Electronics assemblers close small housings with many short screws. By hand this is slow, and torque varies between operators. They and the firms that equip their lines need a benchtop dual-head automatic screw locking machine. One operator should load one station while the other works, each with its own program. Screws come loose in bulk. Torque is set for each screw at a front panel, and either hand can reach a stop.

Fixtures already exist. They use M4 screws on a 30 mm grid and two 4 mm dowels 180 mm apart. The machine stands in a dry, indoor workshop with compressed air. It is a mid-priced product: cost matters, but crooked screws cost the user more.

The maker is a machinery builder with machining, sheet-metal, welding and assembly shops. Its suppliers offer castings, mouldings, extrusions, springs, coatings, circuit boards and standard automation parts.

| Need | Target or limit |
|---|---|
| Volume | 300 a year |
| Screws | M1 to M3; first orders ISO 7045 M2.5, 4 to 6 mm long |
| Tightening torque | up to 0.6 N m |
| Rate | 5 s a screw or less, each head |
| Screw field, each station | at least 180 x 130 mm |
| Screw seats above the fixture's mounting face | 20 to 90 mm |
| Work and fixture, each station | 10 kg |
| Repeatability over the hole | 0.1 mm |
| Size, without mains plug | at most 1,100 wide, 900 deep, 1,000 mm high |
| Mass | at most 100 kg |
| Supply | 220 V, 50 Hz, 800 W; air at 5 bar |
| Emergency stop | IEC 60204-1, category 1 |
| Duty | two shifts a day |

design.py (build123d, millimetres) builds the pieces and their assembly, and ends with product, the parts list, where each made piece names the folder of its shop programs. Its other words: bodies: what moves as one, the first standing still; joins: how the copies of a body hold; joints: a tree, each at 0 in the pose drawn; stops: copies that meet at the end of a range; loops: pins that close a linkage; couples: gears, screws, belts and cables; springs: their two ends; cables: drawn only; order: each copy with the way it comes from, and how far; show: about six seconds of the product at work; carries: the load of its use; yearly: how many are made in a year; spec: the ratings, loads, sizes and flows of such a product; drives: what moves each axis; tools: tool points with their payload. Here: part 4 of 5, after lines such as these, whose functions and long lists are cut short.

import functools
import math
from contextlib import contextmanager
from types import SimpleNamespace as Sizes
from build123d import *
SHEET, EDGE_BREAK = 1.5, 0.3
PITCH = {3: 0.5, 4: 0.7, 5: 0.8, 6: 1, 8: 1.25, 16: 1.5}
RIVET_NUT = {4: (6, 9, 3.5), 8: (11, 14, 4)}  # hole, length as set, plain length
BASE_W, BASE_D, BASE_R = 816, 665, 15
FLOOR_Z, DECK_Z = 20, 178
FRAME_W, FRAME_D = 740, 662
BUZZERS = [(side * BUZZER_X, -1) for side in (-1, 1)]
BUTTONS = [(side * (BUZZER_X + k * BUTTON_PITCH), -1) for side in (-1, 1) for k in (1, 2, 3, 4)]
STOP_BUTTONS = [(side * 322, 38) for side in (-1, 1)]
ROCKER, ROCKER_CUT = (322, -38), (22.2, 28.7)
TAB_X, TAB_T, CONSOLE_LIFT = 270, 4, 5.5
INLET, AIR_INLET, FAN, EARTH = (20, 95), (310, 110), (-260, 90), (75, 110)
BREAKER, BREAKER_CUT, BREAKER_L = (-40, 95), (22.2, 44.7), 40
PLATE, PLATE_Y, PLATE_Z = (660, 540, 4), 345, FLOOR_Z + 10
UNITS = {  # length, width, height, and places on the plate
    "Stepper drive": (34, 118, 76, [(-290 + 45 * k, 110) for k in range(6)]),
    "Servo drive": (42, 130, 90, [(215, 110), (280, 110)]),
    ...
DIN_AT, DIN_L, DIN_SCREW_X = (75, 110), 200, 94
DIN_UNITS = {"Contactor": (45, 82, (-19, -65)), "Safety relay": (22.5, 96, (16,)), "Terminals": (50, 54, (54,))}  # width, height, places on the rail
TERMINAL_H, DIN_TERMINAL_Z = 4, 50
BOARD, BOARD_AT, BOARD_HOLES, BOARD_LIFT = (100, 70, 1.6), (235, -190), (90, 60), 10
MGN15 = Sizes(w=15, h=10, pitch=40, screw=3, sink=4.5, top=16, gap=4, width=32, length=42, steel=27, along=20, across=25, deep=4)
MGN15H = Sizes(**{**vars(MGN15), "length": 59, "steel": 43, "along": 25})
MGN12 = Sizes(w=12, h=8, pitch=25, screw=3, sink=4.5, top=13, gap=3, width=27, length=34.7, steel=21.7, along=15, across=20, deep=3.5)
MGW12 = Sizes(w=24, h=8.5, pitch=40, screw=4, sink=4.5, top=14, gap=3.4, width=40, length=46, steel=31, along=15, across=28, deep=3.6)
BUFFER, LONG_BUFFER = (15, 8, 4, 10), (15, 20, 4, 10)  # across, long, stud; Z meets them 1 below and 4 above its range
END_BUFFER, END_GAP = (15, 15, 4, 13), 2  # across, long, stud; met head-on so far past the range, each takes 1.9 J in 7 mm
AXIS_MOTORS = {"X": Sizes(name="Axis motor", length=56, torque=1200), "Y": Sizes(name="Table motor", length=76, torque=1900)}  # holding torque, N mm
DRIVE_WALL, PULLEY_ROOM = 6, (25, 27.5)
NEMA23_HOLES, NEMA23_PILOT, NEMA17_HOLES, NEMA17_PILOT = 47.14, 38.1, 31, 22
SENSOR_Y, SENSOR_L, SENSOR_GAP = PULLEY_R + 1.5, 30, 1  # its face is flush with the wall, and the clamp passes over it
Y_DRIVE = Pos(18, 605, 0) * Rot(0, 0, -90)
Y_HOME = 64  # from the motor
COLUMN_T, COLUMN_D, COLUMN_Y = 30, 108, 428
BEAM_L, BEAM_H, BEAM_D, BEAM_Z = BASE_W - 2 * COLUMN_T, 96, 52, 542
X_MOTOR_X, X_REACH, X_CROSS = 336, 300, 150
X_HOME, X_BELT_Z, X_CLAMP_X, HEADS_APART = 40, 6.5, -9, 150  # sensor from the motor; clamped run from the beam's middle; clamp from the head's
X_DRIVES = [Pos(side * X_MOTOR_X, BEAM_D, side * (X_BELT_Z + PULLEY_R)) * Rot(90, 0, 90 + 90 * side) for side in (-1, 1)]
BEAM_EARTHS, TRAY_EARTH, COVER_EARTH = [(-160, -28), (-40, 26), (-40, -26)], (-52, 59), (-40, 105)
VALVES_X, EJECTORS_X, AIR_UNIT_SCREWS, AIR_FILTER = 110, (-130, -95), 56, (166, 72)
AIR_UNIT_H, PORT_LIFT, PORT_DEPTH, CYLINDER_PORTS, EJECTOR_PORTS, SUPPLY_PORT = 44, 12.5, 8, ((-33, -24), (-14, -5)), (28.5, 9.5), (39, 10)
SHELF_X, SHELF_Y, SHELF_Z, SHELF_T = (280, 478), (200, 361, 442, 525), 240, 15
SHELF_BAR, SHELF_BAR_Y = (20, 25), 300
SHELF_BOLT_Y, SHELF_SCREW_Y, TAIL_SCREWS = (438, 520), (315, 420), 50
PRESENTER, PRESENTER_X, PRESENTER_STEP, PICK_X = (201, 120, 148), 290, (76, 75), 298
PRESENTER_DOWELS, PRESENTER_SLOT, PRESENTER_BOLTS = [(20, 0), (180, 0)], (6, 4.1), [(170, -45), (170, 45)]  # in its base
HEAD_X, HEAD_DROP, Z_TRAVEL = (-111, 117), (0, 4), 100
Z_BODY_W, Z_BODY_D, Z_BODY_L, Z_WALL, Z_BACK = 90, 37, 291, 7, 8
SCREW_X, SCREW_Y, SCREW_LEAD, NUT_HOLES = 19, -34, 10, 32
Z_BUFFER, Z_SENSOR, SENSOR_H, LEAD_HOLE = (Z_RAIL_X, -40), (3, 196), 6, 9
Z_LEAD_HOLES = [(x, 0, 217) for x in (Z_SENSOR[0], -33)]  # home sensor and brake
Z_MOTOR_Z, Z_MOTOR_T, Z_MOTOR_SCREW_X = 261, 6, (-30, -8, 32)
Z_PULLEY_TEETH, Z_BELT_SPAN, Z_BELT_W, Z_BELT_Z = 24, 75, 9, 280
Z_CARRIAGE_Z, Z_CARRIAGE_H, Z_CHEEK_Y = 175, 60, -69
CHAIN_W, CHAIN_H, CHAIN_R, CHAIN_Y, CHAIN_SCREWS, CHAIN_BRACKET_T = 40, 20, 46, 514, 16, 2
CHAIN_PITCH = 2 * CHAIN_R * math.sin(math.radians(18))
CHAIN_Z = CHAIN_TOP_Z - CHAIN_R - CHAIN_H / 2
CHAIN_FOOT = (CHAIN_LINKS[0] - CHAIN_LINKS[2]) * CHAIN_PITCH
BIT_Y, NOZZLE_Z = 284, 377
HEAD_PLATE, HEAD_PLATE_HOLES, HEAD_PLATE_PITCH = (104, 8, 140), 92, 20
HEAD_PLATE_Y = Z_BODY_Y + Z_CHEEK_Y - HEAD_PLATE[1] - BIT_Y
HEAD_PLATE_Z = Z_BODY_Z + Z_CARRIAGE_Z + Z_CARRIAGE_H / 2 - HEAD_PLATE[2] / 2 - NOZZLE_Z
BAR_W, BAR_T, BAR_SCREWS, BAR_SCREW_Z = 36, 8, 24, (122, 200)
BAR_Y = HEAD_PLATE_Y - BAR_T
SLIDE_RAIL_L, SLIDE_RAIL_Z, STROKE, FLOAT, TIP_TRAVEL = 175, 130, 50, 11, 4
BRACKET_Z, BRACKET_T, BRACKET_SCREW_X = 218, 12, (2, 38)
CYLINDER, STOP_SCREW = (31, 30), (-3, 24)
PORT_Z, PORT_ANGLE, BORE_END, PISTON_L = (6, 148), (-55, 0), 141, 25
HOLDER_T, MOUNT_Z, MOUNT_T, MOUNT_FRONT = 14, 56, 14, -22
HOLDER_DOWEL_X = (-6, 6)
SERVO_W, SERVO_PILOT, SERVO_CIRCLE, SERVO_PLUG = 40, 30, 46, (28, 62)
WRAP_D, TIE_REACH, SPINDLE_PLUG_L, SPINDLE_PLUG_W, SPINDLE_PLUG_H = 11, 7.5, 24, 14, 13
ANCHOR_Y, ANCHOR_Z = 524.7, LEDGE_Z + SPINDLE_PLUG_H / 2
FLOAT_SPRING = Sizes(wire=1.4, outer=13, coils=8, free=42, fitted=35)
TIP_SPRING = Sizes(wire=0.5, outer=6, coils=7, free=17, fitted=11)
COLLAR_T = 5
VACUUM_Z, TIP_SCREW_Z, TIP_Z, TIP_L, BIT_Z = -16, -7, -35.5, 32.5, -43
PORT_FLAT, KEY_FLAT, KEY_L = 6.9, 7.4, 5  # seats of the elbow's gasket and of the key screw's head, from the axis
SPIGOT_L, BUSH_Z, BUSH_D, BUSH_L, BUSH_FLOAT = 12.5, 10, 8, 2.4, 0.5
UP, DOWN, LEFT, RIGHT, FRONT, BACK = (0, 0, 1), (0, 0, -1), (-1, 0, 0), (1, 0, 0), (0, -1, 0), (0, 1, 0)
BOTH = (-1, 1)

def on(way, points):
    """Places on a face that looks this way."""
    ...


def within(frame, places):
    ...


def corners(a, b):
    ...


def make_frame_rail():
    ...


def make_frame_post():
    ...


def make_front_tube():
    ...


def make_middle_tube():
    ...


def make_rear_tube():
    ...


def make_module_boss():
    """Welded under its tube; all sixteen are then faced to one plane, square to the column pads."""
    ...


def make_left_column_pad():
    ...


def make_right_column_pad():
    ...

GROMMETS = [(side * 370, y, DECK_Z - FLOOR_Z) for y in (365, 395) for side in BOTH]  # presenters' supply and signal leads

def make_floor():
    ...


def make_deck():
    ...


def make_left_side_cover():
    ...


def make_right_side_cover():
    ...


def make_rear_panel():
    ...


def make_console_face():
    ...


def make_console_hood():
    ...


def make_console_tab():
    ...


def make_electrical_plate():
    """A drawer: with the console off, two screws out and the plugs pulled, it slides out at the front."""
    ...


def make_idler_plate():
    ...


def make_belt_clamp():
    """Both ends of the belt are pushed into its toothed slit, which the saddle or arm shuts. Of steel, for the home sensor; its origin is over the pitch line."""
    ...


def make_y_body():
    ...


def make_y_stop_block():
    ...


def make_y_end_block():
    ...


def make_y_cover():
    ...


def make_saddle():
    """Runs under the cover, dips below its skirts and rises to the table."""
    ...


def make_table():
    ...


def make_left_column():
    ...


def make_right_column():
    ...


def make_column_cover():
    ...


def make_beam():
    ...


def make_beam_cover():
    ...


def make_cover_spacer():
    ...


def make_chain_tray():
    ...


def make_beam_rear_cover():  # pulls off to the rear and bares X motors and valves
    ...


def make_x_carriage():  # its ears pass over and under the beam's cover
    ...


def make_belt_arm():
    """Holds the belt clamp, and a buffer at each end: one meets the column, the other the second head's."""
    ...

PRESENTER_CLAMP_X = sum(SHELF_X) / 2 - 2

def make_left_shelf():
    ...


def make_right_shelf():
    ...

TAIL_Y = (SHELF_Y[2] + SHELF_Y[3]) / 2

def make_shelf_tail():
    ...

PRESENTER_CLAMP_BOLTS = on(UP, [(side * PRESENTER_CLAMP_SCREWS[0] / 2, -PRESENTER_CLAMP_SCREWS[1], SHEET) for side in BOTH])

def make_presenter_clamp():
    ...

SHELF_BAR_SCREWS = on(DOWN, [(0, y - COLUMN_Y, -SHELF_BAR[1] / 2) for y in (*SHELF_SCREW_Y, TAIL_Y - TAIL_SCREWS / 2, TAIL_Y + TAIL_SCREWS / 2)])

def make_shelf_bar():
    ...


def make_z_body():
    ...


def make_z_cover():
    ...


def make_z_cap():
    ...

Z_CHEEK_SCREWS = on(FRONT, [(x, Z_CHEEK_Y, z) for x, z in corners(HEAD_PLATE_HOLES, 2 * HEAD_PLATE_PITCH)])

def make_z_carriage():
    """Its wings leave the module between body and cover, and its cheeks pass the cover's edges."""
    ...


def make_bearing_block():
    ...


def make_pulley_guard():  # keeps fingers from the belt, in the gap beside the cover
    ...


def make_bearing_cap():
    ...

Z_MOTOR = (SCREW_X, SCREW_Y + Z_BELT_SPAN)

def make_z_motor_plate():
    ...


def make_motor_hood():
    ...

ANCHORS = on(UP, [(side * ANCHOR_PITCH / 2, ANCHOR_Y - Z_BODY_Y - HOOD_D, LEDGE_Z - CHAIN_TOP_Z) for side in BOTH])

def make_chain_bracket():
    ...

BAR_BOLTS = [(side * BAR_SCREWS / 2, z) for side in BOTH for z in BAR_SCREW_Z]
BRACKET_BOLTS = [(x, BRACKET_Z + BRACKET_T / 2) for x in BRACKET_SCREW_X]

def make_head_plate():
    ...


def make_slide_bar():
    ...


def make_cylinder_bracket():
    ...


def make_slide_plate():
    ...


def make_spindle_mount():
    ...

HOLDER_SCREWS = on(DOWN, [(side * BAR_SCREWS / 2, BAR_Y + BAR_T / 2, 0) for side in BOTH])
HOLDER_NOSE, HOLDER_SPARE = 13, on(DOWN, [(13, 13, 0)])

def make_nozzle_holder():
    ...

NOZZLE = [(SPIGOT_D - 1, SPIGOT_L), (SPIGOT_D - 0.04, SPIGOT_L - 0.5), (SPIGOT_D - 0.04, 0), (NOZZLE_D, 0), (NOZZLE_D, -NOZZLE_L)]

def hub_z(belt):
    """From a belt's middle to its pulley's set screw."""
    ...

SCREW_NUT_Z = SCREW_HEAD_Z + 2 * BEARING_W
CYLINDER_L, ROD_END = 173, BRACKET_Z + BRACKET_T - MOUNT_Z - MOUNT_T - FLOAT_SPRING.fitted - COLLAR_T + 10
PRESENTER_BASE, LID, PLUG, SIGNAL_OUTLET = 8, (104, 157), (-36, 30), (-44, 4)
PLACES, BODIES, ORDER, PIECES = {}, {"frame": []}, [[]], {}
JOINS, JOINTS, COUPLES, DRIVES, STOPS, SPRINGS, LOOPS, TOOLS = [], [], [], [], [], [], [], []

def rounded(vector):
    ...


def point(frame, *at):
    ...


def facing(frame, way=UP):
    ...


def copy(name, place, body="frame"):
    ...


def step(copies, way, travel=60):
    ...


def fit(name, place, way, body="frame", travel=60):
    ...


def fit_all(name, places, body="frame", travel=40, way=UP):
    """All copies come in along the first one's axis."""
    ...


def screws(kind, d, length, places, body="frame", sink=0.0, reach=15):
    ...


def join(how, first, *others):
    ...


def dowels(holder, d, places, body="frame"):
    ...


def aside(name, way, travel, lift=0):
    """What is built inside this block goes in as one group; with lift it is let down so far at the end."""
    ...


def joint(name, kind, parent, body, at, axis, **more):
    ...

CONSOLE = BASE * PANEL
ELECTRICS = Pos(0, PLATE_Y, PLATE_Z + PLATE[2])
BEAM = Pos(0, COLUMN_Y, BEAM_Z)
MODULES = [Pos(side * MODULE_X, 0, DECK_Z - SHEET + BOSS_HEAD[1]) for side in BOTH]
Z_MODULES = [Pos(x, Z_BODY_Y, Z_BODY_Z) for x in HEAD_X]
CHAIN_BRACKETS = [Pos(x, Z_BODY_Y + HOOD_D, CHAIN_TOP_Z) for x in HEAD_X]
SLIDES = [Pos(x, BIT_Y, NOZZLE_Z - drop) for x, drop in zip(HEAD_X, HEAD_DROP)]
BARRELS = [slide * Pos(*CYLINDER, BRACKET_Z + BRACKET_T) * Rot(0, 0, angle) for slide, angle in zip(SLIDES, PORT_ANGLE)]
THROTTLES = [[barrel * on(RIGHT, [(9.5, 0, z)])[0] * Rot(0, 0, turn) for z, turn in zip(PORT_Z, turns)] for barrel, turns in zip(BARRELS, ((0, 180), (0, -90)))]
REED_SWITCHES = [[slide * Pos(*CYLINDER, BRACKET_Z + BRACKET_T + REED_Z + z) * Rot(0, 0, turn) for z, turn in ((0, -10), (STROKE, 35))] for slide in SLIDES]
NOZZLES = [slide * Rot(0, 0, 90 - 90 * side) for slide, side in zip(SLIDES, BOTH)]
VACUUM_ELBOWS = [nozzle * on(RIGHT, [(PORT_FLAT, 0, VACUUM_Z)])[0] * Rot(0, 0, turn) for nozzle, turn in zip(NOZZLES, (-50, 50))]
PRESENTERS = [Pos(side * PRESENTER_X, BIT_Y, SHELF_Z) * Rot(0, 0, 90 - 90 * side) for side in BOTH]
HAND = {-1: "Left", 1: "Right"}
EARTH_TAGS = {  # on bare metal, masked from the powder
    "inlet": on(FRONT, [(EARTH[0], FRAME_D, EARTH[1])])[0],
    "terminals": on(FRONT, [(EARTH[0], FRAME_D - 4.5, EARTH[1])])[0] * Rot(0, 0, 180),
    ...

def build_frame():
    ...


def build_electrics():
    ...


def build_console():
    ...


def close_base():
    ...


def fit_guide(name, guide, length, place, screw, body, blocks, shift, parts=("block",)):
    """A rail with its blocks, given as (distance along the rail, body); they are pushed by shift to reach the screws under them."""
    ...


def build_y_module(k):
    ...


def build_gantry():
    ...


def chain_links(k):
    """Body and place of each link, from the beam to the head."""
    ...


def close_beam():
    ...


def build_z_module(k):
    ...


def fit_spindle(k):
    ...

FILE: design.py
def fit_cylinder(k, mount):
    slide, barrel, fixed, rod, driver = SLIDES[k], BARRELS[k], f"Z carriage {k + 1}", f"air rod {k + 1}", f"driver {k + 1}"
    lug = slide * Pos(*CYLINDER, MOUNT_Z + MOUNT_T)
    spring = fit("Float spring", lug, UP, driver)
    guide = fit("Spring rod", lug, UP, rod, 80)
    lifter = fit("Shoulder screw", lug * Pos(0, 0, -MOUNT_T) * Rot(180, 0, 0), DOWN, rod)
    with aside(f"cylinder {k + 1}", UP, 140):
        fit("Cylinder bracket", slide * Pos(0, 0, BRACKET_Z), UP, fixed)
        cylinder = step([copy("Cylinder", barrel, fixed), copy("Cylinder rod", barrel, rod)], UP, 150)
        fit("Nose nut", barrel * Pos(0, 0, -BRACKET_T) * Rot(180, 0, PORT_ANGLE[k]), DOWN, fixed, 140)
        fit("Rod nut", lug * Pos(0, 0, FLOAT_SPRING.fitted + COLLAR_T), DOWN, rod)
    screws("Cap", 4, 12, within(slide, on(BACK, [(x, HEAD_PLATE_Y + HEAD_PLATE[1], z) for x, z in BRACKET_BOLTS])), fixed, 4.5)
    fit("Stop screw", slide * Pos(*STOP_SCREW, BRACKET_Z + BRACKET_T), UP, fixed, 95)  # 3 clear of the raised slide: it only keeps the float from lifting the bit out of its seal
    join("snap", cylinder[0], *(fit("Reed switch", place, facing(place, BACK), fixed) for place in REED_SWITCHES[k]))
    joint(f"air slide {k + 1}", "slide", fixed, rod, point(barrel, 0, 0), UP, range=[0, STROKE])
    joint(f"float {k + 1}", "slide", rod, driver, point(lug, 0, 0), UP, range=[0, FLOAT])
    STOPS.extend({"joint": f"air slide {k + 1}", "at": at, "between": cylinder} for at in (0, STROKE))
    STOPS.extend({"joint": f"float {k + 1}", "at": at, "between": [mount, other]} for at, other in ((0, lifter), (FLOAT, guide)))
    SPRINGS.append({"copy": spring, "from": [driver, point(lug, 0, 0)], "to": [rod, point(lug, 0, 0, FLOAT_SPRING.fitted)]})
    DRIVES.append({"joint": f"air slide {k + 1}", "by": cylinder, "rated": 86, "peak": 103, "speed": 300})  # at 5 and 6 bar


def fit_nozzle(k):
    slide, nozzle, fixed, moving = SLIDES[k], NOZZLES[k], f"Z carriage {k + 1}", f"tip {k + 1}"
    seat_z = TIP_Z + TIP_L
    fit("Nozzle holder", slide, DOWN, fixed, 80)
    screws("Cap", 4, 16, within(slide, HOLDER_SCREWS), fixed, 6)
    screws("Cap", 3, 6, within(slide, HOLDER_SPARE), fixed)
    with aside(f"nozzle {k + 1}", DOWN, 80):
        body = fit("Nozzle body", nozzle, UP, fixed)
        fit("Seal bush", nozzle * Pos(0, 0, BUSH_Z), UP, fixed)
        spring = fit("Tip spring", nozzle * Pos(0, 0, seat_z), DOWN, fixed)
        tip = fit("Nozzle tip", nozzle * Pos(0, 0, TIP_Z), DOWN, moving)
        key, = screws("Button", 3, KEY_L, within(nozzle, on(RIGHT, [(KEY_FLAT, 0, TIP_SCREW_Z)])), fixed)
        fit_all("Vacuum elbow", [VACUUM_ELBOWS[k]], fixed)
    screws("Set", 5, 8, within(slide, on(RIGHT, [(NOZZLE[1][0] / 2 + 8, 0, HOLDER_T / 2)])), fixed)
    joint(f"nozzle tip {k + 1}", "slide", fixed, moving, point(nozzle, 0, 0, seat_z), UP, range=[0, TIP_TRAVEL])
    STOPS.extend({"joint": f"nozzle tip {k + 1}", "at": at, "between": [tip, key]} for at in (0, TIP_TRAVEL))
    SPRINGS.append({"copy": spring, "from": [moving, point(nozzle, 0, 0, seat_z)], "to": [fixed, point(nozzle, 0, 0, seat_z + TIP_SPRING.fitted)]})
    TOOLS.append({"on": body, "at": point(nozzle, 0, 0, TIP_Z), "payload_kg": 5})


def build_air_slide(k):
    slide, fixed, driver = SLIDES[k], f"Z carriage {k + 1}", f"driver {k + 1}"
    rail = slide * Pos(0, BAR_Y, SLIDE_RAIL_Z) * Rot(90, 0, 90)
    rider = (MOUNT_Z + (MOUNT_T + MGN15H.along) / 2 - SLIDE_RAIL_Z, driver)
    with aside(f"air slide {k + 1}", FRONT, 120):
        fit("Head plate", slide * Pos(0, HEAD_PLATE_Y, HEAD_PLATE_Z), FRONT, fixed)
        bar = fit("Slide bar", slide * Pos(0, BAR_Y), FRONT, fixed)
        dowels(bar, 4, within(slide, on(DOWN, [(x, BAR_Y + BAR_T / 2, HOLDER_T) for x in HOLDER_DOWEL_X])), fixed)
        screws("Cap", 4, 10, within(slide, on(BACK, [(x, HEAD_PLATE_Y + HEAD_PLATE[1], z) for x, z in BAR_BOLTS])), fixed, 4.5)
        fit_guide("Slide", MGN15H, SLIDE_RAIL_L, rail, 12, fixed, [rider], 70, ("block", "block returns", "block wipers"))
        fit_cylinder(k, fit_spindle(k))
        fit_nozzle(k)
    screws("Cap", 5, 12, within(Z_MODULES[k] * Pos(0, 0, Z_CARRIAGE_Z - HEAD_DROP[k]), Z_CHEEK_SCREWS), fixed, 5 - HEAD_PLATE[1], 100)
    fit_all("Throttle elbow", THROTTLES[k], fixed)


def build_shelf(side):
    out, corner = (side, 0, 0), Pos(side * BASE_W / 2, COLUMN_Y, SHELF_Z)
    bar = corner * Pos(side * SHELF_BAR[0] / 2, 0, -SHELF_T - SHELF_BAR[1] / 2)
    with aside(f"{HAND[side].lower()} shelf", out, 150):
        fit("Shelf bar", bar, UP)
        plate = fit(f"{HAND[side]} shelf", corner, UP)
        fit("Shelf tail", corner * Pos(0, TAIL_Y - COLUMN_Y) * Rot(0, 0, 90 - 90 * side), UP)
        screws("Cap", 5, 25, within(bar, SHELF_BAR_SCREWS), sink=9)
    screws("Cap", 6, 30, within(bar, on(out, [(side * SHELF_BAR[0] / 2, y - COLUMN_Y, 0) for y in SHELF_BOLT_Y])))
    parts = ("base", "case", "lid", "track", "fittings", "screws", "display")
    presenter = PRESENTERS[side > 0]
    dowels(plate, 4, within(presenter, on(UP, PRESENTER_DOWELS)))
    step([copy(f"Presenter {name}", presenter) for name in parts], UP)
    screws("Button", 4, 20, within(presenter, on(DOWN, [(x, y, -SHELF_T) for x, y in PRESENTER_BOLTS])))
    for turn in (0, 180):
        clamp = Pos(side * PRESENTER_CLAMP_X, BIT_Y, SHELF_Z) * Rot(0, 0, turn) * Pos(0, -PRESENTER[1] / 2)
        fit("Presenter clamp", clamp, facing(clamp, FRONT), travel=30)
        screws("Cap", 4, 10, within(clamp, PRESENTER_CLAMP_BOLTS))


build_frame()
for number in (0, 1):
    build_y_module(number)
build_gantry()
for number in (0, 1):
    build_z_module(number)
    build_air_slide(number)
close_beam()
for hand in BOTH:
    build_shelf(hand)
build_electrics()
close_base()
build_console()


# ---------------------------------------------------------------- cables and tubes
BEND, STUB, FREE = 3.2, 22, 250  # least radius, in diameters; straight run behind a plug; radius of a hanging loop
MAINS, EARTH_WIRE, SUPPLY, SIGNAL = (5.5, "grey rubber"), (2.5, "#7fb11e rubber"), (4, "#a02020 rubber"), (4, "grey rubber")
SPINDLE, MOTOR, LEAD, REED_LEAD = (5.5, "black rubber"), (6, "black rubber"), (3, "black rubber"), (4, "#c8cacc rubber")  # all with two cores or more
WRAPPED, READY_LEAD = (WRAP_D, "black rubber"), (5, "#b4b0b8 plastic")  # leads in spiral wrap
AIR_6, AIR_4 = (6, "#1445c8 plastic"), (4, "#dfe2e6 plastic")
CABLES = []
BOARD_PLUGS = {"supply": (-36, -20), "inputs": (-2, -26), "valves": (30, 24), "brake 1": (-30, 24), "brake 2": (10, 24), "buzzer 1": (-16, 24), "buzzer 2": (-3, 24)}
# In a column's channel: depth, y, z at its foot, z at its top from the X motor's cable, x where it starts in the base
DUCT_LANES = {"spindle": (14, 491, 110, 0, 325), "encoder": (14, 485, 110, 0, 325), "Z motor": (18, 499, 97, 4, 340), "X motor": (10, 507, 106, 0, 332),
              "inner": (10, 499, 106, -4, 318), "outer": (18, 507, 97, 4, 340), "X home": (4, 496, 114, -11, 340), "Z home": (4, 499, 117, -11, 336),
              "brake": (4, 502, 120, -11, 332), "reed 1": (4, 505.5, 123, -9, 328), "reed 2": (4, 509.5, 119, -9, 323), "earth": (4, 489, 120, -9, 330)}
# In a drag chain: y and height from its middle, z under the beam's cover, reach of the loop behind the head.
# Two separators part the spindle's cables, those of the Z motor and brake, and the tubes and thin leads; none is bent to less than 7.5 diameters.
CHAIN_LANES = {"spindle": (13.6, 0, 526, 37), "encoder": (7.8, 0, 526, 37), "Z motor": (0, 0, 560, 22), "Z home": (-6.4, 3, 572, 30), "brake": (0, 4.8, 572, 30),
               "reed 1": (-14.8, 3, 570, 26), "reed 2": (-10.4, 3, 570, 26), "lift": (-14.8, -3, 577, 16), "lower": (-10.7, -3, 577, 16), "vacuum": (-6.6, -3, 577, 16)}


def course(d, *route):
    """A cable's points along its corners. In the route a name changes the body, and a number the radius of the corners that follow."""
    body, radius, nodes = "frame", BEND * d, []
    for item in route:
        if isinstance(item, str):
            body = item
        elif isinstance(item, (int, float)):
            radius = max(item, BEND * d)
        else:
            nodes.append((body, Vector(*item), radius))
    legs = [b[1] - a[1] for a, b in zip(nodes, nodes[1:])]
    ways = [leg.normalized() for leg in legs]
    halves = [1e-6, *(math.tan(math.radians(a.get_angle(b)) / 2) + 1e-6 for a, b in zip(ways, ways[1:])), 1e-6]
    through = [(*nodes[0][:2], ways[0])]
    for k, (body, at, radius) in enumerate(nodes[1:-1]):
        run = halves[k + 1] * min(radius, *(legs[i].length / (halves[i] + halves[i + 1]) for i in (k, k + 1)))
        through += [(body, at - ways[k] * run, ways[k]), (body, at + ways[k + 1] * run, ways[k + 1])]
    through.append((*nodes[-1][:2], ways[-1]))
    through = [a for a, b in zip(through, through[1:]) if (a[1] - b[1]).length > 0.5] + through[-1:]
    return [[body, rounded(at), rounded(way)] for body, at, way in through]


def lay(kind, *route):
    CABLES.append({"d": kind[0], "finish": kind[1], "through": course(kind[0], *route)})


def terminal(name, end, x=0, k=0):
    """On the front (-1) or rear (1) strip of a unit."""
    if name in DIN_UNITS:
        return ELECTRICS * Pos(DIN_AT) * Pos(DIN_UNITS[name][2][k] + x, end * 31, DIN_TERMINAL_Z)
    _, width, height, places = UNITS[name]
    return ELECTRICS * Pos(places[k]) * Pos(x, end * (width / 2 - 7), height + TERMINAL_H)


def board_plug(name):
    return Pos(0, PLATE_Y, PLATE_Z + BOARD_LIFT + BOARD[2]) * Pos(BOARD_AT) * Pos(BOARD_PLUGS[name])


def behind_console(at, depth):
    return CONSOLE * on(DOWN, [(*at, -depth)])[0]


def behind_rear(at, depth, x=0, z=0):
    return on(FRONT, [(at[0] + x, FRAME_D + SHEET - depth, at[1] + z)])[0]


def earth_tag(name):
    return EARTH_TAGS[name] * on(LEFT, [(-15, 0, 2)])[0]


def motor_socket(drive, axis):
    return drive * on(BACK, [(0, 28, -AXIS_MOTORS[axis].length - 10)])[0]


def duct_foot(side, name):
    _, y, z, _, x = DUCT_LANES[name]
    return on((-side, 0, 0), [(side * (x + STUB), y, z)])[0]


def loom(a, b, lane, z):
    """From one terminal to another: up to z, along to the lane, across and down."""
    def half(end):
        first = (end.position.X, end.position.Y, z) if abs(facing(end)[2]) == 1 else point(end, 0, 0, STUB)
        return [point(end, 0, 0), first] + [(first[0], lane, z)] * (lane is not None and abs(lane - first[1]) > 1)

    return half(a) + half(b)[::-1]


def sensor_tail(drive, home):
    return drive * on(DOWN, [(home, SENSOR_Y, DRIVE_WALL - SENSOR_L)])[0]


WIRES = [  # cable, from, to, y and z of its run across
    (MAINS, behind_rear(INLET, 22), behind_rear(BREAKER, BREAKER_L, 5), 601.5, 95),
    (MAINS, behind_rear(BREAKER, BREAKER_L, -5), terminal("Mains filter", 1, 8), 584.5, 95),
    (MAINS, terminal("Mains filter", -1), behind_console((ROCKER[0] + 5, ROCKER[1]), 22), 549, 86),
    (MAINS, behind_console((ROCKER[0] - 5, ROCKER[1]), 22), terminal("Terminals", -1, 6), 350, 102),
    (MAINS, terminal("Terminals", -1, 13), terminal("Contactor", -1, 0, 1), 386, 120),
    (MAINS, terminal("Contactor", 1, 9, 1), terminal("Contactor", 1, 9), None, 120),
    (MAINS, terminal("Terminals", -1, -6), terminal("Supply 24 V", -1), 118, 102),
    (MAINS, terminal("Terminals", -1, -18), terminal("Supply 15 V", -1, 30), 126, 108),
    (EARTH_WIRE, earth_tag("terminals"), terminal("Terminals", 1, 8), 656, 92),
    (EARTH_WIRE, terminal("Terminals", 1, 14), earth_tag("deck"), 553, 102),
    (EARTH_WIRE, terminal("Terminals", 1, 20), earth_tag("frame"), 486, 134),
    (EARTH_WIRE, terminal("Terminals", -1, 20), earth_tag("console"), 280, 92),
    (MAINS, terminal("Contactor", -1, -15), terminal("Supply 48 V", -1, 90), 250, 108),
    (MAINS, terminal("Contactor", -1, 15), terminal("Servo drive", -1, -10), None, 146),
    (MAINS, terminal("Contactor", -1), terminal("Servo drive", -1, -10, 1), 460, 146),
    (SUPPLY, terminal("Supply 48 V", 1, -90), terminal("Stepper drive", -1, -8), None, 128),
    (SUPPLY, terminal("Supply 48 V", 1, -58), terminal("Stepper drive", -1, -8, 1), None, 128),
    (SUPPLY, terminal("Supply 48 V", 1, -26), terminal("Stepper drive", -1, -8, 2), None, 128),
    (SUPPLY, terminal("Supply 48 V", 1, 6), terminal("Stepper drive", -1, -8, 3), 403, 128),
    (SUPPLY, terminal("Supply 48 V", 1, 38), terminal("Stepper drive", -1, -8, 4), 350, 128),
    (SUPPLY, terminal("Supply 48 V", 1, 70), terminal("Stepper drive", -1, -8, 5), 350, 128),
    (SUPPLY, terminal("Supply 24 V", 1, 60), terminal("Controller", -1, -92), 202, 86),
    (SUPPLY, terminal("Supply 24 V", 1, 20), terminal("Safety relay", 1, 6), 486, 142),
    (SUPPLY, terminal("Supply 24 V", 1, -60), behind_rear(FAN, 26.5, 28, 35), 202, 110),
    (SUPPLY, terminal("Supply 24 V", 1), behind_console((-40, 0), 29), 120, 82),
    (SUPPLY, terminal("Safety relay", 1), board_plug("supply"), 135, 140),
    (SIGNAL, terminal("Controller", 1, -90), terminal("Stepper drive", -1, 8), 403, 136),
    (SIGNAL, terminal("Controller", 1, -84), terminal("Stepper drive", -1, 8, 1), 320, 128),
    (SIGNAL, terminal("Controller", 1, -78), terminal("Stepper drive", -1, 8, 2), 320, 132),
    (SIGNAL, terminal("Controller", 1, -72), terminal("Stepper drive", -1, 8, 3), 403, 132),
    (SIGNAL, terminal("Controller", 1, -66), terminal("Stepper drive", -1, 8, 4), 403, 128),
    (SIGNAL, terminal("Controller", 1, -60), terminal("Stepper drive", -1, 8, 5), 353, 128),
    (SIGNAL, terminal("Controller", 1, 90), terminal("Servo drive", -1, 10), 353, 142),
    (SIGNAL, terminal("Controller", 1, 84), terminal("Servo drive", -1, 10, 1), 353, 146),
    (SIGNAL, terminal("Controller", -1, -5), behind_console((40, 0), 29), None, 86),
    (SIGNAL, terminal("Controller", -1, 92), board_plug("inputs"), 247, 86),
    (LEAD, terminal("Controller", 1, 46), terminal("Safety relay", -1), None, 94),
    (SIGNAL, terminal("Safety relay", 1, -8.5), terminal("Contactor", 1, -12), 513, 98),  # coil and mirror contact
    (SIGNAL, terminal("Safety relay", 1, -4.2), terminal("Contactor", 1, -12, 1), 519, 103),
    (LEAD, terminal("Safety relay", -1, -3.5), terminal("Stepper drive", -1, 0, 5), 403, 141),  # enable, looped from drive to drive
    *((LEAD, terminal("Stepper drive", -1, 1.5, k), terminal("Stepper drive", -1, -3, k + 1), 380, 124) for k in range(5)),
    (LEAD, terminal("Safety relay", -1, 3.5), terminal("Servo drive", -1, -3), 397, 140),
    (LEAD, terminal("Servo drive", -1, 3), terminal("Servo drive", -1, 0, 1), 375, 139),
    (LEAD, behind_console((BUTTONS[1][0] + 4, BUTTONS[1][1]), 32), terminal("Safety relay", -1, -9.7), 146, 104),  # the reset buttons' second contacts
    (LEAD, behind_console((BUTTONS[5][0] - 4, BUTTONS[5][1]), 32), terminal("Safety relay", -1, 9.7), 46, 108),
    (SIGNAL, behind_console(STOP_BUTTONS[0], 42), terminal("Safety relay", -1, -7), 140, 98),
    (SIGNAL, behind_console(STOP_BUTTONS[1], 42), terminal("Safety relay", -1, 7), 40, 114),
    (LEAD, behind_console(BUTTONS[0], 32), terminal("Controller", -1, -70), 100, 86),
    (LEAD, behind_console(BUTTONS[1], 32), terminal("Controller", -1, -64), 40, 88),
    (LEAD, behind_console(BUTTONS[2], 32), terminal("Controller", -1, -58), 40, 92),
    (LEAD, behind_console(BUTTONS[3], 32), terminal("Controller", -1, -52), 160, 96),
    (LEAD, behind_console(BUTTONS[4], 32), terminal("Controller", -1, 70), 247, 90),
    (LEAD, behind_console(BUTTONS[5], 32), terminal("Controller", -1, 64), 150, 84),
    (LEAD, behind_console(BUTTONS[6], 32), terminal("Controller", -1, 58), 247, 94),
    (LEAD, behind_console(BUTTONS[7], 32), terminal("Controller", -1, 52), 40, 88),
    (LEAD, behind_console(BUZZERS[0], 40), board_plug("buzzer 1"), 40, 56),
    (LEAD, behind_console(BUZZERS[1], 40), board_plug("buzzer 2"), 179, 76),
]
FEEDS = [  # of each station, for what lies above the deck: terminal, y and z of the run across
    {"Z motor": (terminal("Stepper drive", 1, 0, 1), 420, 134),
     "X motor": (terminal("Stepper drive", 1), 550, 134),
     "X home": (terminal("Controller", 1, -40), 480, 146),
     "Z home": (terminal("Controller", 1, -34), 440, 124),
     "reed 1": (terminal("Controller", 1, -28), 380, 86),
     "reed 2": (terminal("Controller", 1, -22), 380, 90),
     "brake": (board_plug("brake 1"), 179, 70),
     "inner": (terminal("Controller", 1, -16), 380, 98),
     "outer": (terminal("Controller", 1, -10), 390, 84),
     "Y motor": (terminal("Stepper drive", 1, 0, 2), 550, 134),
     "Y home": (terminal("Controller", -1, -30), 270, 120),
     "earth": (terminal("Terminals", 1, -12), 528, 120),
     "ready": (terminal("Controller", -1, -38), 247, 116),
     "presenter": (terminal("Supply 15 V", 1, -10), 194, 86)},
    {"Z motor": (terminal("Stepper drive", 1, 0, 4), 410, 134),
     "X motor": (terminal("Stepper drive", 1, 0, 5), 550, 146),
     "X home": (terminal("Controller", 1, 54), 440, 140),
     "Z home": (terminal("Controller", 1, 60), 410, 140),
     "reed 1": (terminal("Controller", 1, 66), 380, 86),
     "reed 2": (terminal("Controller", 1, 72), 380, 112),
     "brake": (board_plug("brake 2"), 179, 56),
     "inner": (board_plug("valves"), 370, 56),
     "outer": (behind_rear(AIR_INLET, 10), 507, 98),
     "Y motor": (terminal("Stepper drive", 1, 0, 3), 550, 140),
     "Y home": (terminal("Controller", -1, 30), 247, 130),
     "ready": (terminal("Controller", -1, 38), 247, 120),
     "presenter": (terminal("Supply 15 V", 1, 10), 194, 78)},
]
SPINDLE_FEEDS = [(194, 17), (150, 17), (100, 47), (-303, 47), (-341, 0)], [(301, 0)]  # from the servo drives' sides: x, and y from the cable's lane in the column


def from_base(k, name, end):
    start, lane, z = FEEDS[k][name]
    return loom(start, end, lane, z)


def riser(k, name):
    """From the base up a column and past the X motor."""
    side, (depth, y, foot, top, _) = BOTH[k], DUCT_LANES[name]
    base = from_base(k, name, duct_foot(side, name))[:-1] if name in FEEDS[k] else [(u, y + v, foot) for u, v in SPINDLE_FEEDS[k]]
    x, top = side * (BEAM_L / 2 + depth), BEAM_Z - side * 33 + top
    return [*base, (x, y, foot), (x, y, top), (side * (X_MOTOR_X - 45), y, top)]


PORT_Y, PORT_FLOOR = COLUMN_Y + BEAM_D + PORT_LIFT, AIR_UNIT_H / 2 - PORT_DEPTH


def from_port(x, lane, toward, z):
    """Out of the top of the manifold or an ejector, into a lane."""
    return [(x, PORT_Y, BEAM_Z + PORT_FLOOR), (x, PORT_Y, z), (x + math.copysign(30, toward - x), lane, z)]


def lay_to_head(kind, k, name, source, *route):
    """From the base, or from a port under the beam's cover, through the drag chain and on along the route."""
    side, (offset, height, low, _) = BOTH[k], CHAIN_LANES[name]
    inside = [[body, point(place, CHAIN_PITCH / 2, height, side * offset), facing(place, RIGHT)] for body, place in chain_links(k)]
    _, y, z = inside[0][1]
    turn = HEAD_X[k] + side * (CHAIN_FOOT - 2 - max(z - low, 50) / 2)
    before = from_port(*source, turn, low) if source else [*riser(k, name), (side * 190, y + 26, low)]
    lay(kind, *before, (turn, *before[-1][1:]), (turn, y, z), inside[0][1])
    CABLES[-1]["through"] += inside[1:-1] + course(kind[0], *inside[-1][:2], *route)


def head_loop(k, name, z):
    offset, height, _, reach = CHAIN_LANES[name]
    return [(HEAD_X[k] - BOTH[k] * (10 + reach), CHAIN_Y + offset, v) for v in (CHAIN_Z + CHAIN_R + height, z)]


def into_elbow(place, stub):
    return [point(place, 0, y, 11) for y in (17 + stub, 17, 4)]


# The hanging loops of each head: corners behind it, and beside it; between these the spindle's leads and the vacuum tube are tied together
SPINDLE_LOOPS = [([(-168, ANCHOR_Y, ANCHOR_Z), (-208, 482, 670)], [(-266, 391, 613), (-183, 247, 580), (-152, 253, 551)]),
                 ([(150, ANCHOR_Y, ANCHOR_Z), (178, 490, 649)], [(243, 293, 594), (163, 268, 578)])]
TIED_RUNS = [((-246, 452, 664), (-274, 418, 645)), ((186, 422, 634), (220, 382, 598))]
VACUUM_LOOPS = [([(-170, 507.4, 655), (-212, 480, 680)], [(-295, 341, 544), (-118, 154, 443)]),
                ([(176, 507.4, 655), (186, 460, 660)], [(299, 320, 531), (124, 154, 455)])]
AIR_LOOPS = [([(-38, 500, 689.5), (-36, 445, 684)], [(-12, 338, 696)]),
             ([(180, 500, 660), (226, 440, 678)], [(208, 400, 735)])]


def wire_frame(k):
    """Y and X motors with their home sensors, and the presenter."""
    side, y_drive, x_drive = BOTH[k], MODULES[k] * Y_DRIVE, BEAM * X_DRIVES[k]
    lay(MOTOR, *from_base(k, "Y motor", motor_socket(y_drive, "Y")))
    lay(LEAD, *from_base(k, "Y home", sensor_tail(y_drive, Y_HOME)))
    plug = PRESENTERS[k] * Pos(PRESENTER[0] + 9, PLUG[0], PLUG[1] - 18)
    lay(LEAD, *from_base(k, "presenter", on(DOWN, [(*GROMMETS[k][:2], DECK_Z + 18)])[0]), FREE, ((-453, 355, 193), (448, 335, 180))[k], point(plug, 0, 0, -35), point(plug, 0, 0))
    outlet = PRESENTERS[k] * Pos(PRESENTER[0] + 2, *SIGNAL_OUTLET)
    lay(READY_LEAD, *from_base(k, "ready", on(DOWN, [(*GROMMETS[k + 2][:2], DECK_Z + 29)])[0]), ((-458, 400, 179), (458, 385, 165))[k], point(outlet, -25, 0, -34),
        point(outlet, 17, 0, -34), point(outlet, 17, 0), point(outlet, 0, 0))
    socket = motor_socket(x_drive, "X")
    lay(MOTOR, *riser(k, "X motor")[:-1], (side * 358, DUCT_LANES["X motor"][1], BEAM_Z - side * 33), point(socket, 0, 0, 20.5), point(socket, 0, 0))
    tail, (*climb, (_, y, z)) = sensor_tail(x_drive, X_HOME), riser(k, "X home")
    x, behind, _ = point(tail, 0, 0, 14)
    lay(LEAD, *climb, (x, y, z), (x, behind, z), point(tail, 0, 0, 14), point(tail, 0, 0))


def wire_z_module(k):
    module = Z_MODULES[k]
    socket = module * Pos(*Z_MOTOR, Z_MOTOR_Z) * Pos(-26, 0, -28)
    lay_to_head(MOTOR, k, "Z motor", None, *head_loop(k, "Z motor", 620), point(socket, 0, 0, -32), point(socket, 0, 0))
    x, corner, z = Z_LEAD_HOLES[0][0], Z_LEAD_HOLES[1][0], Z_LEAD_HOLES[0][2] + 1.5
    inside = {"Z home": [(x, -Z_BACK - 3, z), (x, -Z_BACK - 3, Z_SENSOR[1] + 12.5)],
              "brake": [(corner, -13, z), (-35.8, -10.2, 170), (-35.8, -10.2, 7), (SCREW_X - 17, SCREW_Y + 7.3, 7)]}
    for name, way in inside.items():
        x = way[0][0]
        lay_to_head(LEAD, k, name, None, *head_loop(k, name, 625), *(point(module, *p) for p in [(x, 10, 182), (x, 10, z), *way]))


def wire_air_slide(k):
    """Spindle, cylinder, reed switches and vacuum."""
    side, carriage, (behind, loop) = BOTH[k], f"Z carriage {k + 1}", SPINDLE_LOOPS[k]
    socket = SLIDES[k] * Pos(side * SERVO_PLUG[0], 0, MOUNT_Z + MOUNT_T + SERVO_PLUG[1])
    lanes = {name: CHAIN_LANES[name][0] for name in ("spindle", "encoder")}
    plug, half = Vector(HEAD_X[k], ANCHOR_Y, ANCHOR_Z), Vector(side * SPINDLE_PLUG_L / 2, 0, 0)
    for name, offset in lanes.items():
        lay_to_head(SPINDLE, k, name, None, *head_loop(k, name, plug.Z), ((plug - half).X, CHAIN_Y + offset, plug.Z))
    start, end = map(Vector, TIED_RUNS[k])
    run = (end - start).normalized()
    tie = Location(Plane((start + end) / 2, x_dir=run.cross(Vector(UP)).cross(run), z_dir=run))
    tied = [[point(tie, x, 0, z) for z in (-(end - start).length / 2, -2, 2, (end - start).length / 2)] for x in (0, TIE_REACH)]
    lay(WRAPPED, f"X carriage {k + 1}", plug + half, FREE, *behind, *tied[0], loop[0], f"driver {k + 1}", *loop[1:], point(socket, 0, 0))
    held = f"Chain bracket-{k + 1}", fit("Spindle plug", Pos(plug), BACK, f"X carriage {k + 1}")
    for place in within(CHAIN_BRACKETS[k], ANCHORS):
        anchor = copy("Anchor tie", place, f"X carriage {k + 1}")
        ORDER[-1].append({"put": [anchor], "in_place": "tied"})
        for other in held:
            join("tie", other, anchor)
    behind, loop = AIR_LOOPS[k]

    def beside(name, shift):
        """Round the right side of the head."""
        first, *rest = [(x + shift[0], y, z + shift[1]) for x, y, z in behind + loop]
        return [*head_loop(k, name, first[2])[:2 * k], (first[0], CHAIN_Y + CHAIN_LANES[name][0], first[2]), FREE, *rest[:-1], carriage, rest[-1]]

    for i, (name, elbow_at, stub) in enumerate(zip(("lift", "lower"), THROTTLES[k], ((60, 42), (140, 40))[k])):
        lay_to_head(AIR_4, k, name, (VALVES_X + CYLINDER_PORTS[k][i], 488 + 13 * k + 6 * i), *beside(name, (4.5 * i, 0)), *into_elbow(elbow_at, stub))
    for i, switch in enumerate(REED_SWITCHES[k]):
        name = f"reed {i + 1}"
        lay_to_head(REED_LEAD, k, name, None, *beside(name, (4.5 * i, (7.5, -4.5)[k])), point(switch, 0, 12, -42), point(switch, 0, 12, -11))
    behind, loop = VACUUM_LOOPS[k]
    way = (Vector(loop[0]) - Vector(tied[1][-1])).normalized()
    middle = Vector(tied[1][-1]) + way * (42, 37)[k]
    lay_to_head(AIR_4, k, "vacuum", (EJECTORS_X[k], 509 - 26 * k), *head_loop(k, "vacuum", 655), FREE, *behind, *tied[1], middle - way * 26, middle + way * 26,
        carriage, *loop, *into_elbow(VACUUM_ELBOWS[k], 28))
    ORDER[-1].append({"put": [copy("Loom tie", tie, f"X carriage {k + 1}")], "in_place": "tied"})
    fit("Vacuum filter", Location(Plane(middle, z_dir=way)), (side, 0, 0), f"X carriage {k + 1}")  # it hangs in its tube, and sways with Z
    name, (x, y) = ("inner", "outer")[k], (EJECTORS_X[k], COLUMN_Y + BEAM_D + 36)
    lay(LEAD, *riser(0, name), (-200, y, 578 + 4 * k), (x, y, 578 + 4 * k), (x, y, BEAM_Z + 13))  # vacuum switch
    valve, z = VALVES_X + EJECTOR_PORTS[k], 499 + 6 * k
    lay(AIR_4, *((u, PORT_Y, v) for u, v in ((valve, BEAM_Z - PORT_FLOOR), (valve, z), (x, z), (x, BEAM_Z - PORT_FLOOR))))  # 2/2 valve to ejector


def wire_air_supply():
    outlet, inlet = (point(BEAM, AIR_FILTER[0] + x, AIR_FILTER[1] + 16 - PORT_DEPTH, -BEAM_H / 2 - SHEET - 8) for x in (-16, 0))
    y = COLUMN_Y + AIR_FILTER[1] + 41
    lay(AIR_6, *riser(1, "outer"), (215, y, 546), (inlet[0], y, 546), (inlet[0], y, inlet[2]), inlet)
    z = BEAM_Z - SUPPLY_PORT[1]
    lay(AIR_6, outlet, (outlet[0], y, outlet[2]), (outlet[0], y, 527), (198, PORT_Y, z), (VALVES_X + SUPPLY_PORT[0] - PORT_DEPTH, PORT_Y, z))
    lay(SIGNAL, *riser(1, "inner"), (270, 499, 499), (235, 499, 499), (190, 510, BEAM_Z), (VALVES_X + 37.5, 510, BEAM_Z))  # valve coils


def earth_gantry():
    """Up the left column to the beam, and from there to the tray and the rear cover."""
    first, *others = (earth_tag(f"beam {n + 1}") for n in range(len(BEAM_EARTHS)))
    lay(EARTH_WIRE, *riser(0, "earth"), (-250, DUCT_LANES["earth"][1], first.position.Z), point(first, 0, 0, STUB), point(first, 0, 0))
    for start, name in zip(others, ("tray", "rear cover")):
        ends = [point(tag, 0, 0) for tag in (start, earth_tag(name))]
        lay(EARTH_WIRE, ends[0], *((min(ends)[0] - 12, y, z) for _, y, z in ends), ends[1])


for kind, *ends in WIRES:
    lay(kind, *loom(*ends))
lay(EARTH_WIRE, *[(INLET[0] + 9, y, INLET[1]) for y in (FRAME_D + SHEET - 22, 630)], (46, 630, EARTH[1]), (46, FRAME_D - 2, EARTH[1]), (EARTH[0] - 15, FRAME_D - 2, EARTH[1]))
for number in (0, 1):
    wire_frame(number)
    wire_z_module(number)
    wire_air_slide(number)
wire_air_supply()
earth_gantry()

# ---------------------------------------------------------------- pieces
STEEL, SHEET_STEEL = "mild steel S235", "steel DC01"
ALLOY, PROFILE, SHEET_ALLOY = "aluminium 6061-T6", "aluminium 6063-T6", "aluminium 5052-H32"
WHITE, ANODISED, GREY = "#e2e4ea paint", "anodised aluminium", "#9a9da3 anodised aluminium"


def made(material, finish, *names):
    PIECES.update({name: {"folder": name.lower().replace(" ", "_"), "material": material, "finish": finish} for name in names})


def part(name, material=None, finish=None, grams=None, threads=None, **more):
    words = {"material": material, "finish": finish, "grams": grams, "threads": threads, **more}
    return name, {key: value for key, value in words.items() if value}


def bought(sold_as, *parts):
    PIECES.update({name: {"bought": sold_as, **words} for name, words in parts})


def threads(d, depth, places, male=False, pitch=None):
    return [{"male": male, "d": d, "pitch": pitch or PITCH[d], "from": point(p, 0, 0), "to": point(p, 0, 0, -depth)} for p in places]


def stud(d, length, pitch=None, top=0):
    return threads(d, length, [Pos(0, 0, top)], True, pitch)


def rivet_threads(size):
    _, length, plain = RIVET_NUT[size]
    return threads(size, length - plain, [Pos(0, 0, -plain)])


def block_threads(guide):
    return threads(3, guide.deep, [Pos(x, y, guide.top) for x, y in corners(guide.along, guide.across)])


made(STEEL, WHITE, "Frame rail", "Frame post", "Front tube", "Middle tube", "Rear tube", "Left column pad", "Right column pad", "Module boss")
made(SHEET_STEEL, WHITE, "Floor", "Deck", "Left side cover", "Right side cover", "Rear panel", "Console face", "Console hood", "Console tab", "Z cap",
     "Chain bracket", "Y cover")
made(SHEET_ALLOY, WHITE, "Column cover", "Chain tray", "Beam rear cover", "Motor hood")
made(SHEET_ALLOY, "aluminium", "Electrical plate")
made(SHEET_ALLOY, "black paint", "Pulley guard")
made(PROFILE, ANODISED, "Y body", "Beam", "Beam cover", "Z body", "Z cover")
made(ALLOY, ANODISED, "Left column", "Right column", "Y end block", "Y stop block", "Saddle", "Cover spacer", "X carriage", "Belt arm", "Shelf bar", "Z carriage", "Bearing block",
     "Bearing cap", "Z motor plate", "Head plate", "Slide bar", "Cylinder bracket", "Slide plate", "Spindle mount", "Nozzle holder")
made(ALLOY, GREY, "Table", "Left shelf", "Right shelf", "Shelf tail")
made(STEEL, "zinc steel", "Idler plate")
made("free-cutting steel 11SMnPb30", "zinc steel", "Belt clamp")
made("stainless steel 304", "#4c4e4c stainless steel", "Presenter clamp")
made("stainless steel 303", "stainless steel", "Idler spacer", "Spring rod", "Coupling", "Nozzle body")
made("stainless steel 420", "stainless steel", "Nozzle tip")
made("PTFE", "white plastic", "Seal bush")
made("spring steel", "blackened steel", "Float spring", "Tip spring")
made("FR4", "green plastic", "Output board")

bought("profile rail miniature 15, 716 long, with four standard carriages",
       part("X rail", "bearing steel", "ground steel", 759),
       part("X block", "bearing steel", "ground steel", 59, block_threads(MGN15)))

bought("profile rail miniature wide 12, 522 long, with two standard carriages",
       part("Y rail", "bearing steel", "ground steel", 778),
       part("Y block", "bearing steel", "ground steel", 71, block_threads(MGW12)))
bought("profile rail miniature 12, 190 long, with two standard carriages",
       part("Z rail", "bearing steel", "ground steel", 124),
       part("Z block", "bearing steel", "ground steel", 34, block_threads(MGN12)))
bought("profile rail miniature 15, 175 long, with one long carriage",
       part("Slide rail", "bearing steel", "blackened steel", 186),
       part("Slide block", "bearing steel", "ground steel", 86, block_threads(MGN15H)),
       part("Slide block returns", "acetal (POM)", "#1d7a45 plastic", 4),
       part("Slide block wipers", "PA6", "#a02c20 plastic", 2))
bought("closed-loop stepper motor NEMA 23, 1.2 N m, 48 V 2.8 A, with 1000-line encoder",
       part("Axis motor", "laminated steel", "black paint", 640),
       part("Axis motor shaft", "steel", "ground steel", 160))
bought("closed-loop stepper motor NEMA 23, 1.9 N m, 48 V 2.8 A, with 1000-line encoder",  # a loaded table is 22 times its rotor's inertia; the drives tune to 30
       part("Table motor", "laminated steel", "black paint", 860),
       part("Table motor shaft", "steel", "ground steel", 240))
bought("closed-loop stepper motor NEMA 17, 0.55 N m, 48 V 2 A, with encoder",
       part("Z motor", "laminated steel", "black paint", 340, threads(3, 4.5, on(UP, corners(NEMA17_HOLES, NEMA17_HOLES)))),
       part("Z motor shaft", "steel", "ground steel", 58))
bought("timing pulley HTD 3M, 20 teeth, 15 mm belt, bore 8, without hub", part("Drive pulley", "aluminium", "aluminium", 10, threads(3, 4, on(BACK, [(0, 8, 0)]))))
bought("timing pulley HTD 3M, 24 teeth, 9 mm belt, bore 5", part("Z pulley", "aluminium", "aluminium", 15, threads(3, 5.5, on(BACK, [(0, 8, -hub_z(Z_BELT_W))]))))
bought("idler pulley HTD 3M, 20 teeth, 15 mm belt, on two shielded ball bearings 685",
       part("Idler", "aluminium", "aluminium", 11),
       part("Idler bearings", "bearing steel", "ground steel", 4))
bought("timing belt HTD 3M, 15 wide, glass cord, open, 1170 long, 390 teeth", part("Axis belt", "rubber", "black rubber", 45, flexible=True))
bought("timing belt HTD 3M, 9 wide, endless, 222 long, 74 teeth", part("Z belt", "rubber", "black rubber", 5, flexible=True))
bought("ball screw and nut 12 x 10, thread 202.5 long, ends machined",
       part("Ball screw", "bearing steel", "ground steel", 190, stud(8, 10, 1, SCREW_NUT_Z + 9)),
       part("Ball nut", "bearing steel", "ground steel", 150))
bought("angular contact ball bearing 708A, 8 x 22 x 7",
       part("Thrust inner ring", "bearing steel", "ground steel", 5),
       part("Thrust outer ring", "bearing steel", "ground steel", 7))
bought("BEARING 608", part("Foot inner ring"), part("Foot outer ring"))
bought("spring-applied brake 0.3 N m, 24 V 5 W, bore 8, 37 x 16", part("Brake", "steel", "blackened steel", 100), part("Brake hub", "steel", "steel", 12))
bought("inductive home sensor 6 x 6 x 25, top sensing, 1.6 mm on steel, 24 V, NPN", part("Home sensor", "PBT", "black plastic", 3))
bought("inductive home sensor M8 x 1 x 30, flush, 2 mm on steel, 24 V, NPN", part("Barrel sensor", "stainless steel", "stainless steel", 8, stud(8, SENSOR_L - 4, 1)))
bought("thin nut M8 x 1", part("Sensor nut", "brass", "nickel", 3, threads(8, 4, [Pos(0, 0, 4)], pitch=1)))
bought("rubber buffer 15 x 15 with stud M4 x 13", part("End buffer", "rubber", "black rubber", 5, stud(*END_BUFFER[2:])))
bought("rubber buffer 15 x 8 with stud M4 x 10", part("Buffer", "rubber", "black rubber", 4, stud(*BUFFER[2:])))
bought("drag chain, closed, 16 x 34, R46, with separators, 17 links and two end links",
       part("Chain outer link", "PA6", "black plastic", 6),
       part("Chain inner link", "PA6", "black plastic", 7),
       part("Chain end link", "PA6", "black plastic", 9))
bought("AC servo motor 40 mm, 220 V 100 W, 0.32 N m, 3000 rpm, with 17-bit encoder",
       part("Servo motor", "laminated steel", "black paint", 350),
       part("Servo flange", "aluminium", "aluminium", 45),
       part("Servo shaft", "steel", "ground steel", 75))
bought("quick-change bit chuck, 8 mm shank, with 4 mm PH1 bit", part("Bit chuck", "steel", "steel", 18), part("Bit", "hardened tool steel S2", "steel", 5))
bought("through-rod air cylinder, bore 16, stroke 100 with adjuster set to 50, rubber bumpers, magnetic piston",
       part("Cylinder", "stainless steel 304", "stainless steel", 105, stud(16, 17) + threads(5, 5, on(RIGHT, [(9.5, 0, z) for z in PORT_Z]))),
       part("Cylinder rod", "stainless steel", "chrome", 165, stud(6, 17, top=17 - ROD_END)))
bought("cylinder nose nut M16 x 1.5", part("Nose nut", "steel", "zinc steel", 7, threads(16, 5, [Pos(0, 0, 5)])))
bought("push-in throttle elbow M5 for 4 mm tube", part("Throttle elbow", "PBT", "#dcdcd8 plastic", 8, stud(5, 3)))
bought("push-in swivel elbow M5 for 4 mm tube", part("Vacuum elbow", "PBT", "#dcdcd8 plastic", 5, stud(5, 3)))
bought("reed switch 24 V, two-core cable, with snap clip for a 16 mm cylinder", part("Reed switch", "PA6", "#c8c8c8 plastic", 3))
bought("air filter, miniature, 6 mm tube, 10 bar", part("Air filter", "PC", "#1445c8 plastic", 45, threads(3, 8, on(UP, [(-16, 0), (0, 0)]))))
bought("valve manifold with silencers, two spring-return 5/2 and two 2/2 solenoid valves, 24 V 2.5 W each", part("Valve manifold", "aluminium", "aluminium", 380))
bought("vacuum ejector with silencer and vacuum switch, 24 V", part("Ejector", "PBT", "grey plastic", 70))
bought("bulkhead hand slide valve 3/2, venting, M14 x 1, push-in 8 to 6 mm tube", part("Air inlet", "brass", "nickel", 75, stud(14, 22, 1)))
bought("touch panel 7 inch, 24 V 8 W, cut-out 192 x 138", part("Touch panel", "ABS", "black plastic", 480), part("Screen", "glass", "#30343c plastic", 40))
bought("mounting clip of the touch panel", part("Screen clip", "steel", "zinc steel", 3))
bought("panel push button M19, momentary, 2 NO, flat stainless head, 24 V 5 A", part("Push button", "stainless steel", "stainless steel", 22, stud(19, 16, 1)))
bought("lit panel buzzer M22, 24 V 0.5 W", part("Buzzer", "PC", "#5c0c12 plastic", 20, stud(22, 18, 1)))
bought("emergency stop button M22, twist release, 2 NC, 10 A",
       part("Stop button", "PA6", "#f2a81c plastic", 35, stud(22, 16, 1)),
       part("Stop head", "PC", "#e41e14 plastic", 14))
bought("thin panel nut M14 x 1", part("Panel nut M14", "brass", "nickel", 3, threads(14, 4, [Pos(0, 0, 4)], pitch=1)))
bought("thin panel nut M19 x 1", part("Panel nut M19", "brass", "nickel", 4, threads(19, 4, [Pos(0, 0, 4)], pitch=1)))
bought("thin panel nut M22 x 1", part("Panel nut M22", "brass", "nickel", 5, threads(22, 4, [Pos(0, 0, 4)], pitch=1)))
bought("lit rocker switch 32 x 26, 2-pole, 16 A, 230 V", part("Mains switch", "PA6", "black plastic", 12), part("Rocker", "PC", "#b01612 plastic", 3))
bought("IEC appliance inlet C14, 10 A, 230 V, screwed", part("Mains inlet", "PA6", "black plastic", 12))
bought("fan 80 x 25, 24 V 2 W", part("Fan", "PBT", "black plastic", 75))
bought("closed-loop stepper drive 48 V 5 A", part("Stepper drive", "aluminium", "black paint", 280))
bought("AC servo drive 220 V 100 W, 3 A peak", part("Servo drive", "aluminium", "dark grey paint", 700))
bought("enclosed power supply 48 V 350 W, 7.3 A", part("Supply 48 V", "aluminium", "aluminium", 760))
bought("enclosed power supply 24 V 150 W, 6.5 A", part("Supply 24 V", "aluminium", "aluminium", 480))
bought("enclosed power supply 15 V 50 W, 3.4 A", part("Supply 15 V", "aluminium", "aluminium", 230))
bought("motion controller, 8 axes, 32 inputs, 16 outputs, 24 V 10 W", part("Controller", "aluminium", "dark grey paint", 650))
bought("mains filter 230 V 6 A", part("Mains filter", "aluminium", "zinc steel", 130))
bought("DIN rail 35 x 7.5, 200 long", part("DIN rail", "steel", "zinc steel", 68))
bought("snap-in circuit breaker 2-pole, thermal-magnetic, 230 V 6 A slow", part("Breaker", "PA6", "black plastic", 55))
bought("safety relay, two channels, 24 V, monitored reset, instant and 0.3 s delayed contacts", part("Safety relay", "PA6", "yellow plastic", 180))
bought("contactor 230 V 9 A, coil 24 V, with mirror contact", part("Contactor", "PA6", "grey plastic", 330))
bought("DIN terminal blocks, 10 ways with earth, 24 A", part("Terminals", "PA6", "grey plastic", 90))
bought("automatic screw presenter with index disc, M1 to M5, screw-ready output, base drilled for fixing, 15 V 18 W",
       part("Presenter case", "steel", "#e6e4de paint", 750),
       part("Presenter base", "steel", "black paint", 800, threads(4, PRESENTER_BASE - 1, on(DOWN, PRESENTER_BOLTS))),
       part("Presenter lid", "acrylic", "#3a3a40 plastic", 25),
       part("Presenter track", "steel", "#6e6a64 steel", 1280),
       part("Presenter fittings", "ABS", "black plastic", 15),
       part("Presenter screws", "steel", "blackened steel", 4),
       part("Presenter display", "PC", "#34588c plastic", 2))
bought("rubber machine foot 40 x 20 with stud M8 x 16", part("Foot", "rubber", "black rubber", 55, stud(8, 16)))
bought("rubber grommet for a 10 mm hole, 10 x 7, 1.5 mm panel", part("Grommet", "rubber", "black rubber", 1))
bought("ribbed rubber sleeve grommet for a 9 mm hole, 6 long", part("Lead grommet", "rubber", "black rubber", 0.25))
bought("ring terminal M4, bare", part("Earth tag", "copper", "tin", 1))
bought("STUD M4x12", part("Earth stud"))
bought("STANDOFF M4x10", part("Standoff M4"))
bought("STANDOFF M3x10", part("Standoff M3"))
bought("ISO4032 M4", part("Nut M4"))
bought("ISO4032 M6", part("Rod nut", finish="brass"))
bought("nylon-insert lock nut M8 x 1", part("Lock nut M8", "steel", "zinc steel", 5, threads(8, 8, [Pos(0, 0, 8)], pitch=1)))
bought("hexagon socket shoulder screw 6 x 25, thread M5", part("Shoulder screw", "hardened alloy steel", "ground steel", 9, stud(5, 9.5, top=-MOUNT_T - FLOAT)))
bought("nylon cable tie 4.5 wide, cut to length", part("Cable tie", "PA6", "#d8dcec plastic", 1, flexible=True))
bought("in-line vacuum filter for 4 mm tube, push-in", part("Vacuum filter", "PC", "#e6e6e8 plastic", 9))
bought("socket head cap screw M5 x 80, fully threaded", part("Stop screw", "stainless steel", "stainless steel", 12, stud(5, 80)))
bought("serrated lock washer M4", part("Toothed washer", "spring steel", "zinc steel", 0.14))
bought("hexagon socket shoulder screw 5 x 4, thread M4", part("Console stud", "hardened alloy steel", "ground steel", 3, stud(4, 8, top=-TAB_T - 0.2)))
bought("countersunk rivet nut M4, knurled, steel", part("Rivet nut M4", "steel", "zinc steel", 1.2, rivet_threads(4)))
bought("countersunk rivet nut M8, knurled, steel", part("Rivet nut M8", "steel", "zinc steel", 5, rivet_threads(8)))
bought("CLINCH M3", part("Clinch nut M3"))
bought("CLINCH M4", part("Clinch nut M4"))
bought("ISO4032 M3", part("Nut M3"))
bought("ISO10511 M4", part("Lock nut M4"))
bought("nylon cable tie 3.5 wide, cut to length", part("Bundle tie", "PA6", "black plastic", 0.5, flexible=True))
bought("rubber buffer 15 x 20 with stud M4 x 10", part("Long buffer", "rubber", "black rubber", 6, stud(*LONG_BUFFER[2:])))
bought("ISO2338 4x12", part("Dowel 4x12"))
bought("ISO2338 6x16", part("Dowel 6x16"))
bought("rubber edge grommet strip for 1.5 mm sheet, cut to length", part("Edge strip", "rubber", "black rubber", 3))
bought("servo cable plug and socket, keyed and latched, 4 + 6 poles, 250 V 5 A", part("Spindle plug", "PA6", "black plastic", 8))
bought("nylon cable tie 2.5 wide, cut to length", part("Loom tie", "PA6", "#d8dcec plastic", 0.2, flexible=True))
bought("nylon cable tie 3.6 wide, cut to length", part("Anchor tie", "PA6", "black plastic", 0.3, flexible=True))
bought("low-head socket cap screw DIN 7984 M5 x 30", part("Idler screw", "steel", "blackened steel", 5, stud(5, 30)))


def placed(name, shape):
    return [place * shape for place in PLACES[name]]


if __name__ == "__main__":
    assembly = Compound(children=[
        *placed("Frame rail", make_frame_rail()),  # Frame rail
        *placed("Frame post", make_frame_post()),  # Frame post
        *placed("Front tube", make_front_tube()),  # Front tube
        *placed("Middle tube", make_middle_tube()),  # Middle tube
        *placed("Rear tube", make_rear_tube()),  # Rear tube
        *placed("Left column pad", make_left_column_pad()),  # Left column pad
        *placed("Right column pad", make_right_column_pad()),  # Right column pad
        *placed("Module boss", make_module_boss()),  # Module boss
        *placed("Floor", make_floor()),  # Floor
        *placed("Deck", make_deck()),  # Deck
        *placed("Left side cover", make_left_side_cover()),  # Left side cover
        *placed("Right side cover", make_right_side_cover()),  # Right side cover
        *placed("Rear panel", make_rear_panel()),  # Rear panel
        *placed("Console face", make_console_face()),  # Console face
        *placed("Console hood", make_console_hood()),  # Console hood
        *placed("Console tab", make_console_tab()),  # Console tab
        *placed("Z cap", make_z_cap()),  # Z cap
        *placed("Chain bracket", make_chain_bracket()),  # Chain bracket
        *placed("Column cover", make_column_cover()),  # Column cover
        *placed("Chain tray", make_chain_tray()),  # Chain tray
        *placed("Beam rear cover", make_beam_rear_cover()),  # Beam rear cover
        *placed("Motor hood", make_motor_hood()),  # Motor hood
        *placed("Electrical plate", make_electrical_plate()),  # Electrical plate
        *placed("Pulley guard", make_pulley_guard()),  # Pulley guard
        *placed("Y body", make_y_body()),  # Y body
        *placed("Beam", make_beam()),  # Beam
        *placed("Beam cover", make_beam_cover()),  # Beam cover
        *placed("Z body", make_z_body()),  # Z body
        *placed("Z cover", make_z_cover()),  # Z cover
        *placed("Left column", make_left_column()),  # Left column
        *placed("Right column", make_right_column()),  # Right column
        *placed("Y end block", make_y_end_block()),  # Y end block
        *placed("Y stop block", make_y_stop_block()),  # Y stop block
        *placed("Saddle", make_saddle()),  # Saddle
        *placed("Cover spacer", make_cover_spacer()),  # Cover spacer
        *placed("X carriage", make_x_carriage()),  # X carriage
        *placed("Belt arm", make_belt_arm()),  # Belt arm
        *placed("Shelf bar", make_shelf_bar()),  # Shelf bar
        *placed("Z carriage", make_z_carriage()),  # Z carriage
        *placed("Bearing block", make_bearing_block()),  # Bearing block
        *placed("Bearing cap", make_bearing_cap()),  # Bearing cap
        *placed("Z motor plate", make_z_motor_plate()),  # Z motor plate
        *placed("Head plate", make_head_plate()),  # Head plate
        *placed("Slide bar", make_slide_bar()),  # Slide bar
        *placed("Cylinder bracket", make_cylinder_bracket()),  # Cylinder bracket
        *placed("Slide plate", make_slide_plate()),  # Slide plate
        *placed("Spindle mount", make_spindle_mount()),  # Spindle mount
        *placed("Nozzle holder", make_nozzle_holder()),  # Nozzle holder
        *placed("Table", make_table()),  # Table
        *placed("Left shelf", make_left_shelf()),  # Left shelf
        *placed("Right shelf", make_right_shelf()),  # Right shelf
        *placed("Shelf tail", make_shelf_tail()),  # Shelf tail
        *placed("Idler plate", make_idler_plate()),  # Idler plate
        *placed("Belt clamp", make_belt_clamp()),  # Belt clamp
        *placed("Y cover", make_y_cover()),  # Y cover
        *placed("Presenter clamp", make_presenter_clamp()),  # Presenter clamp
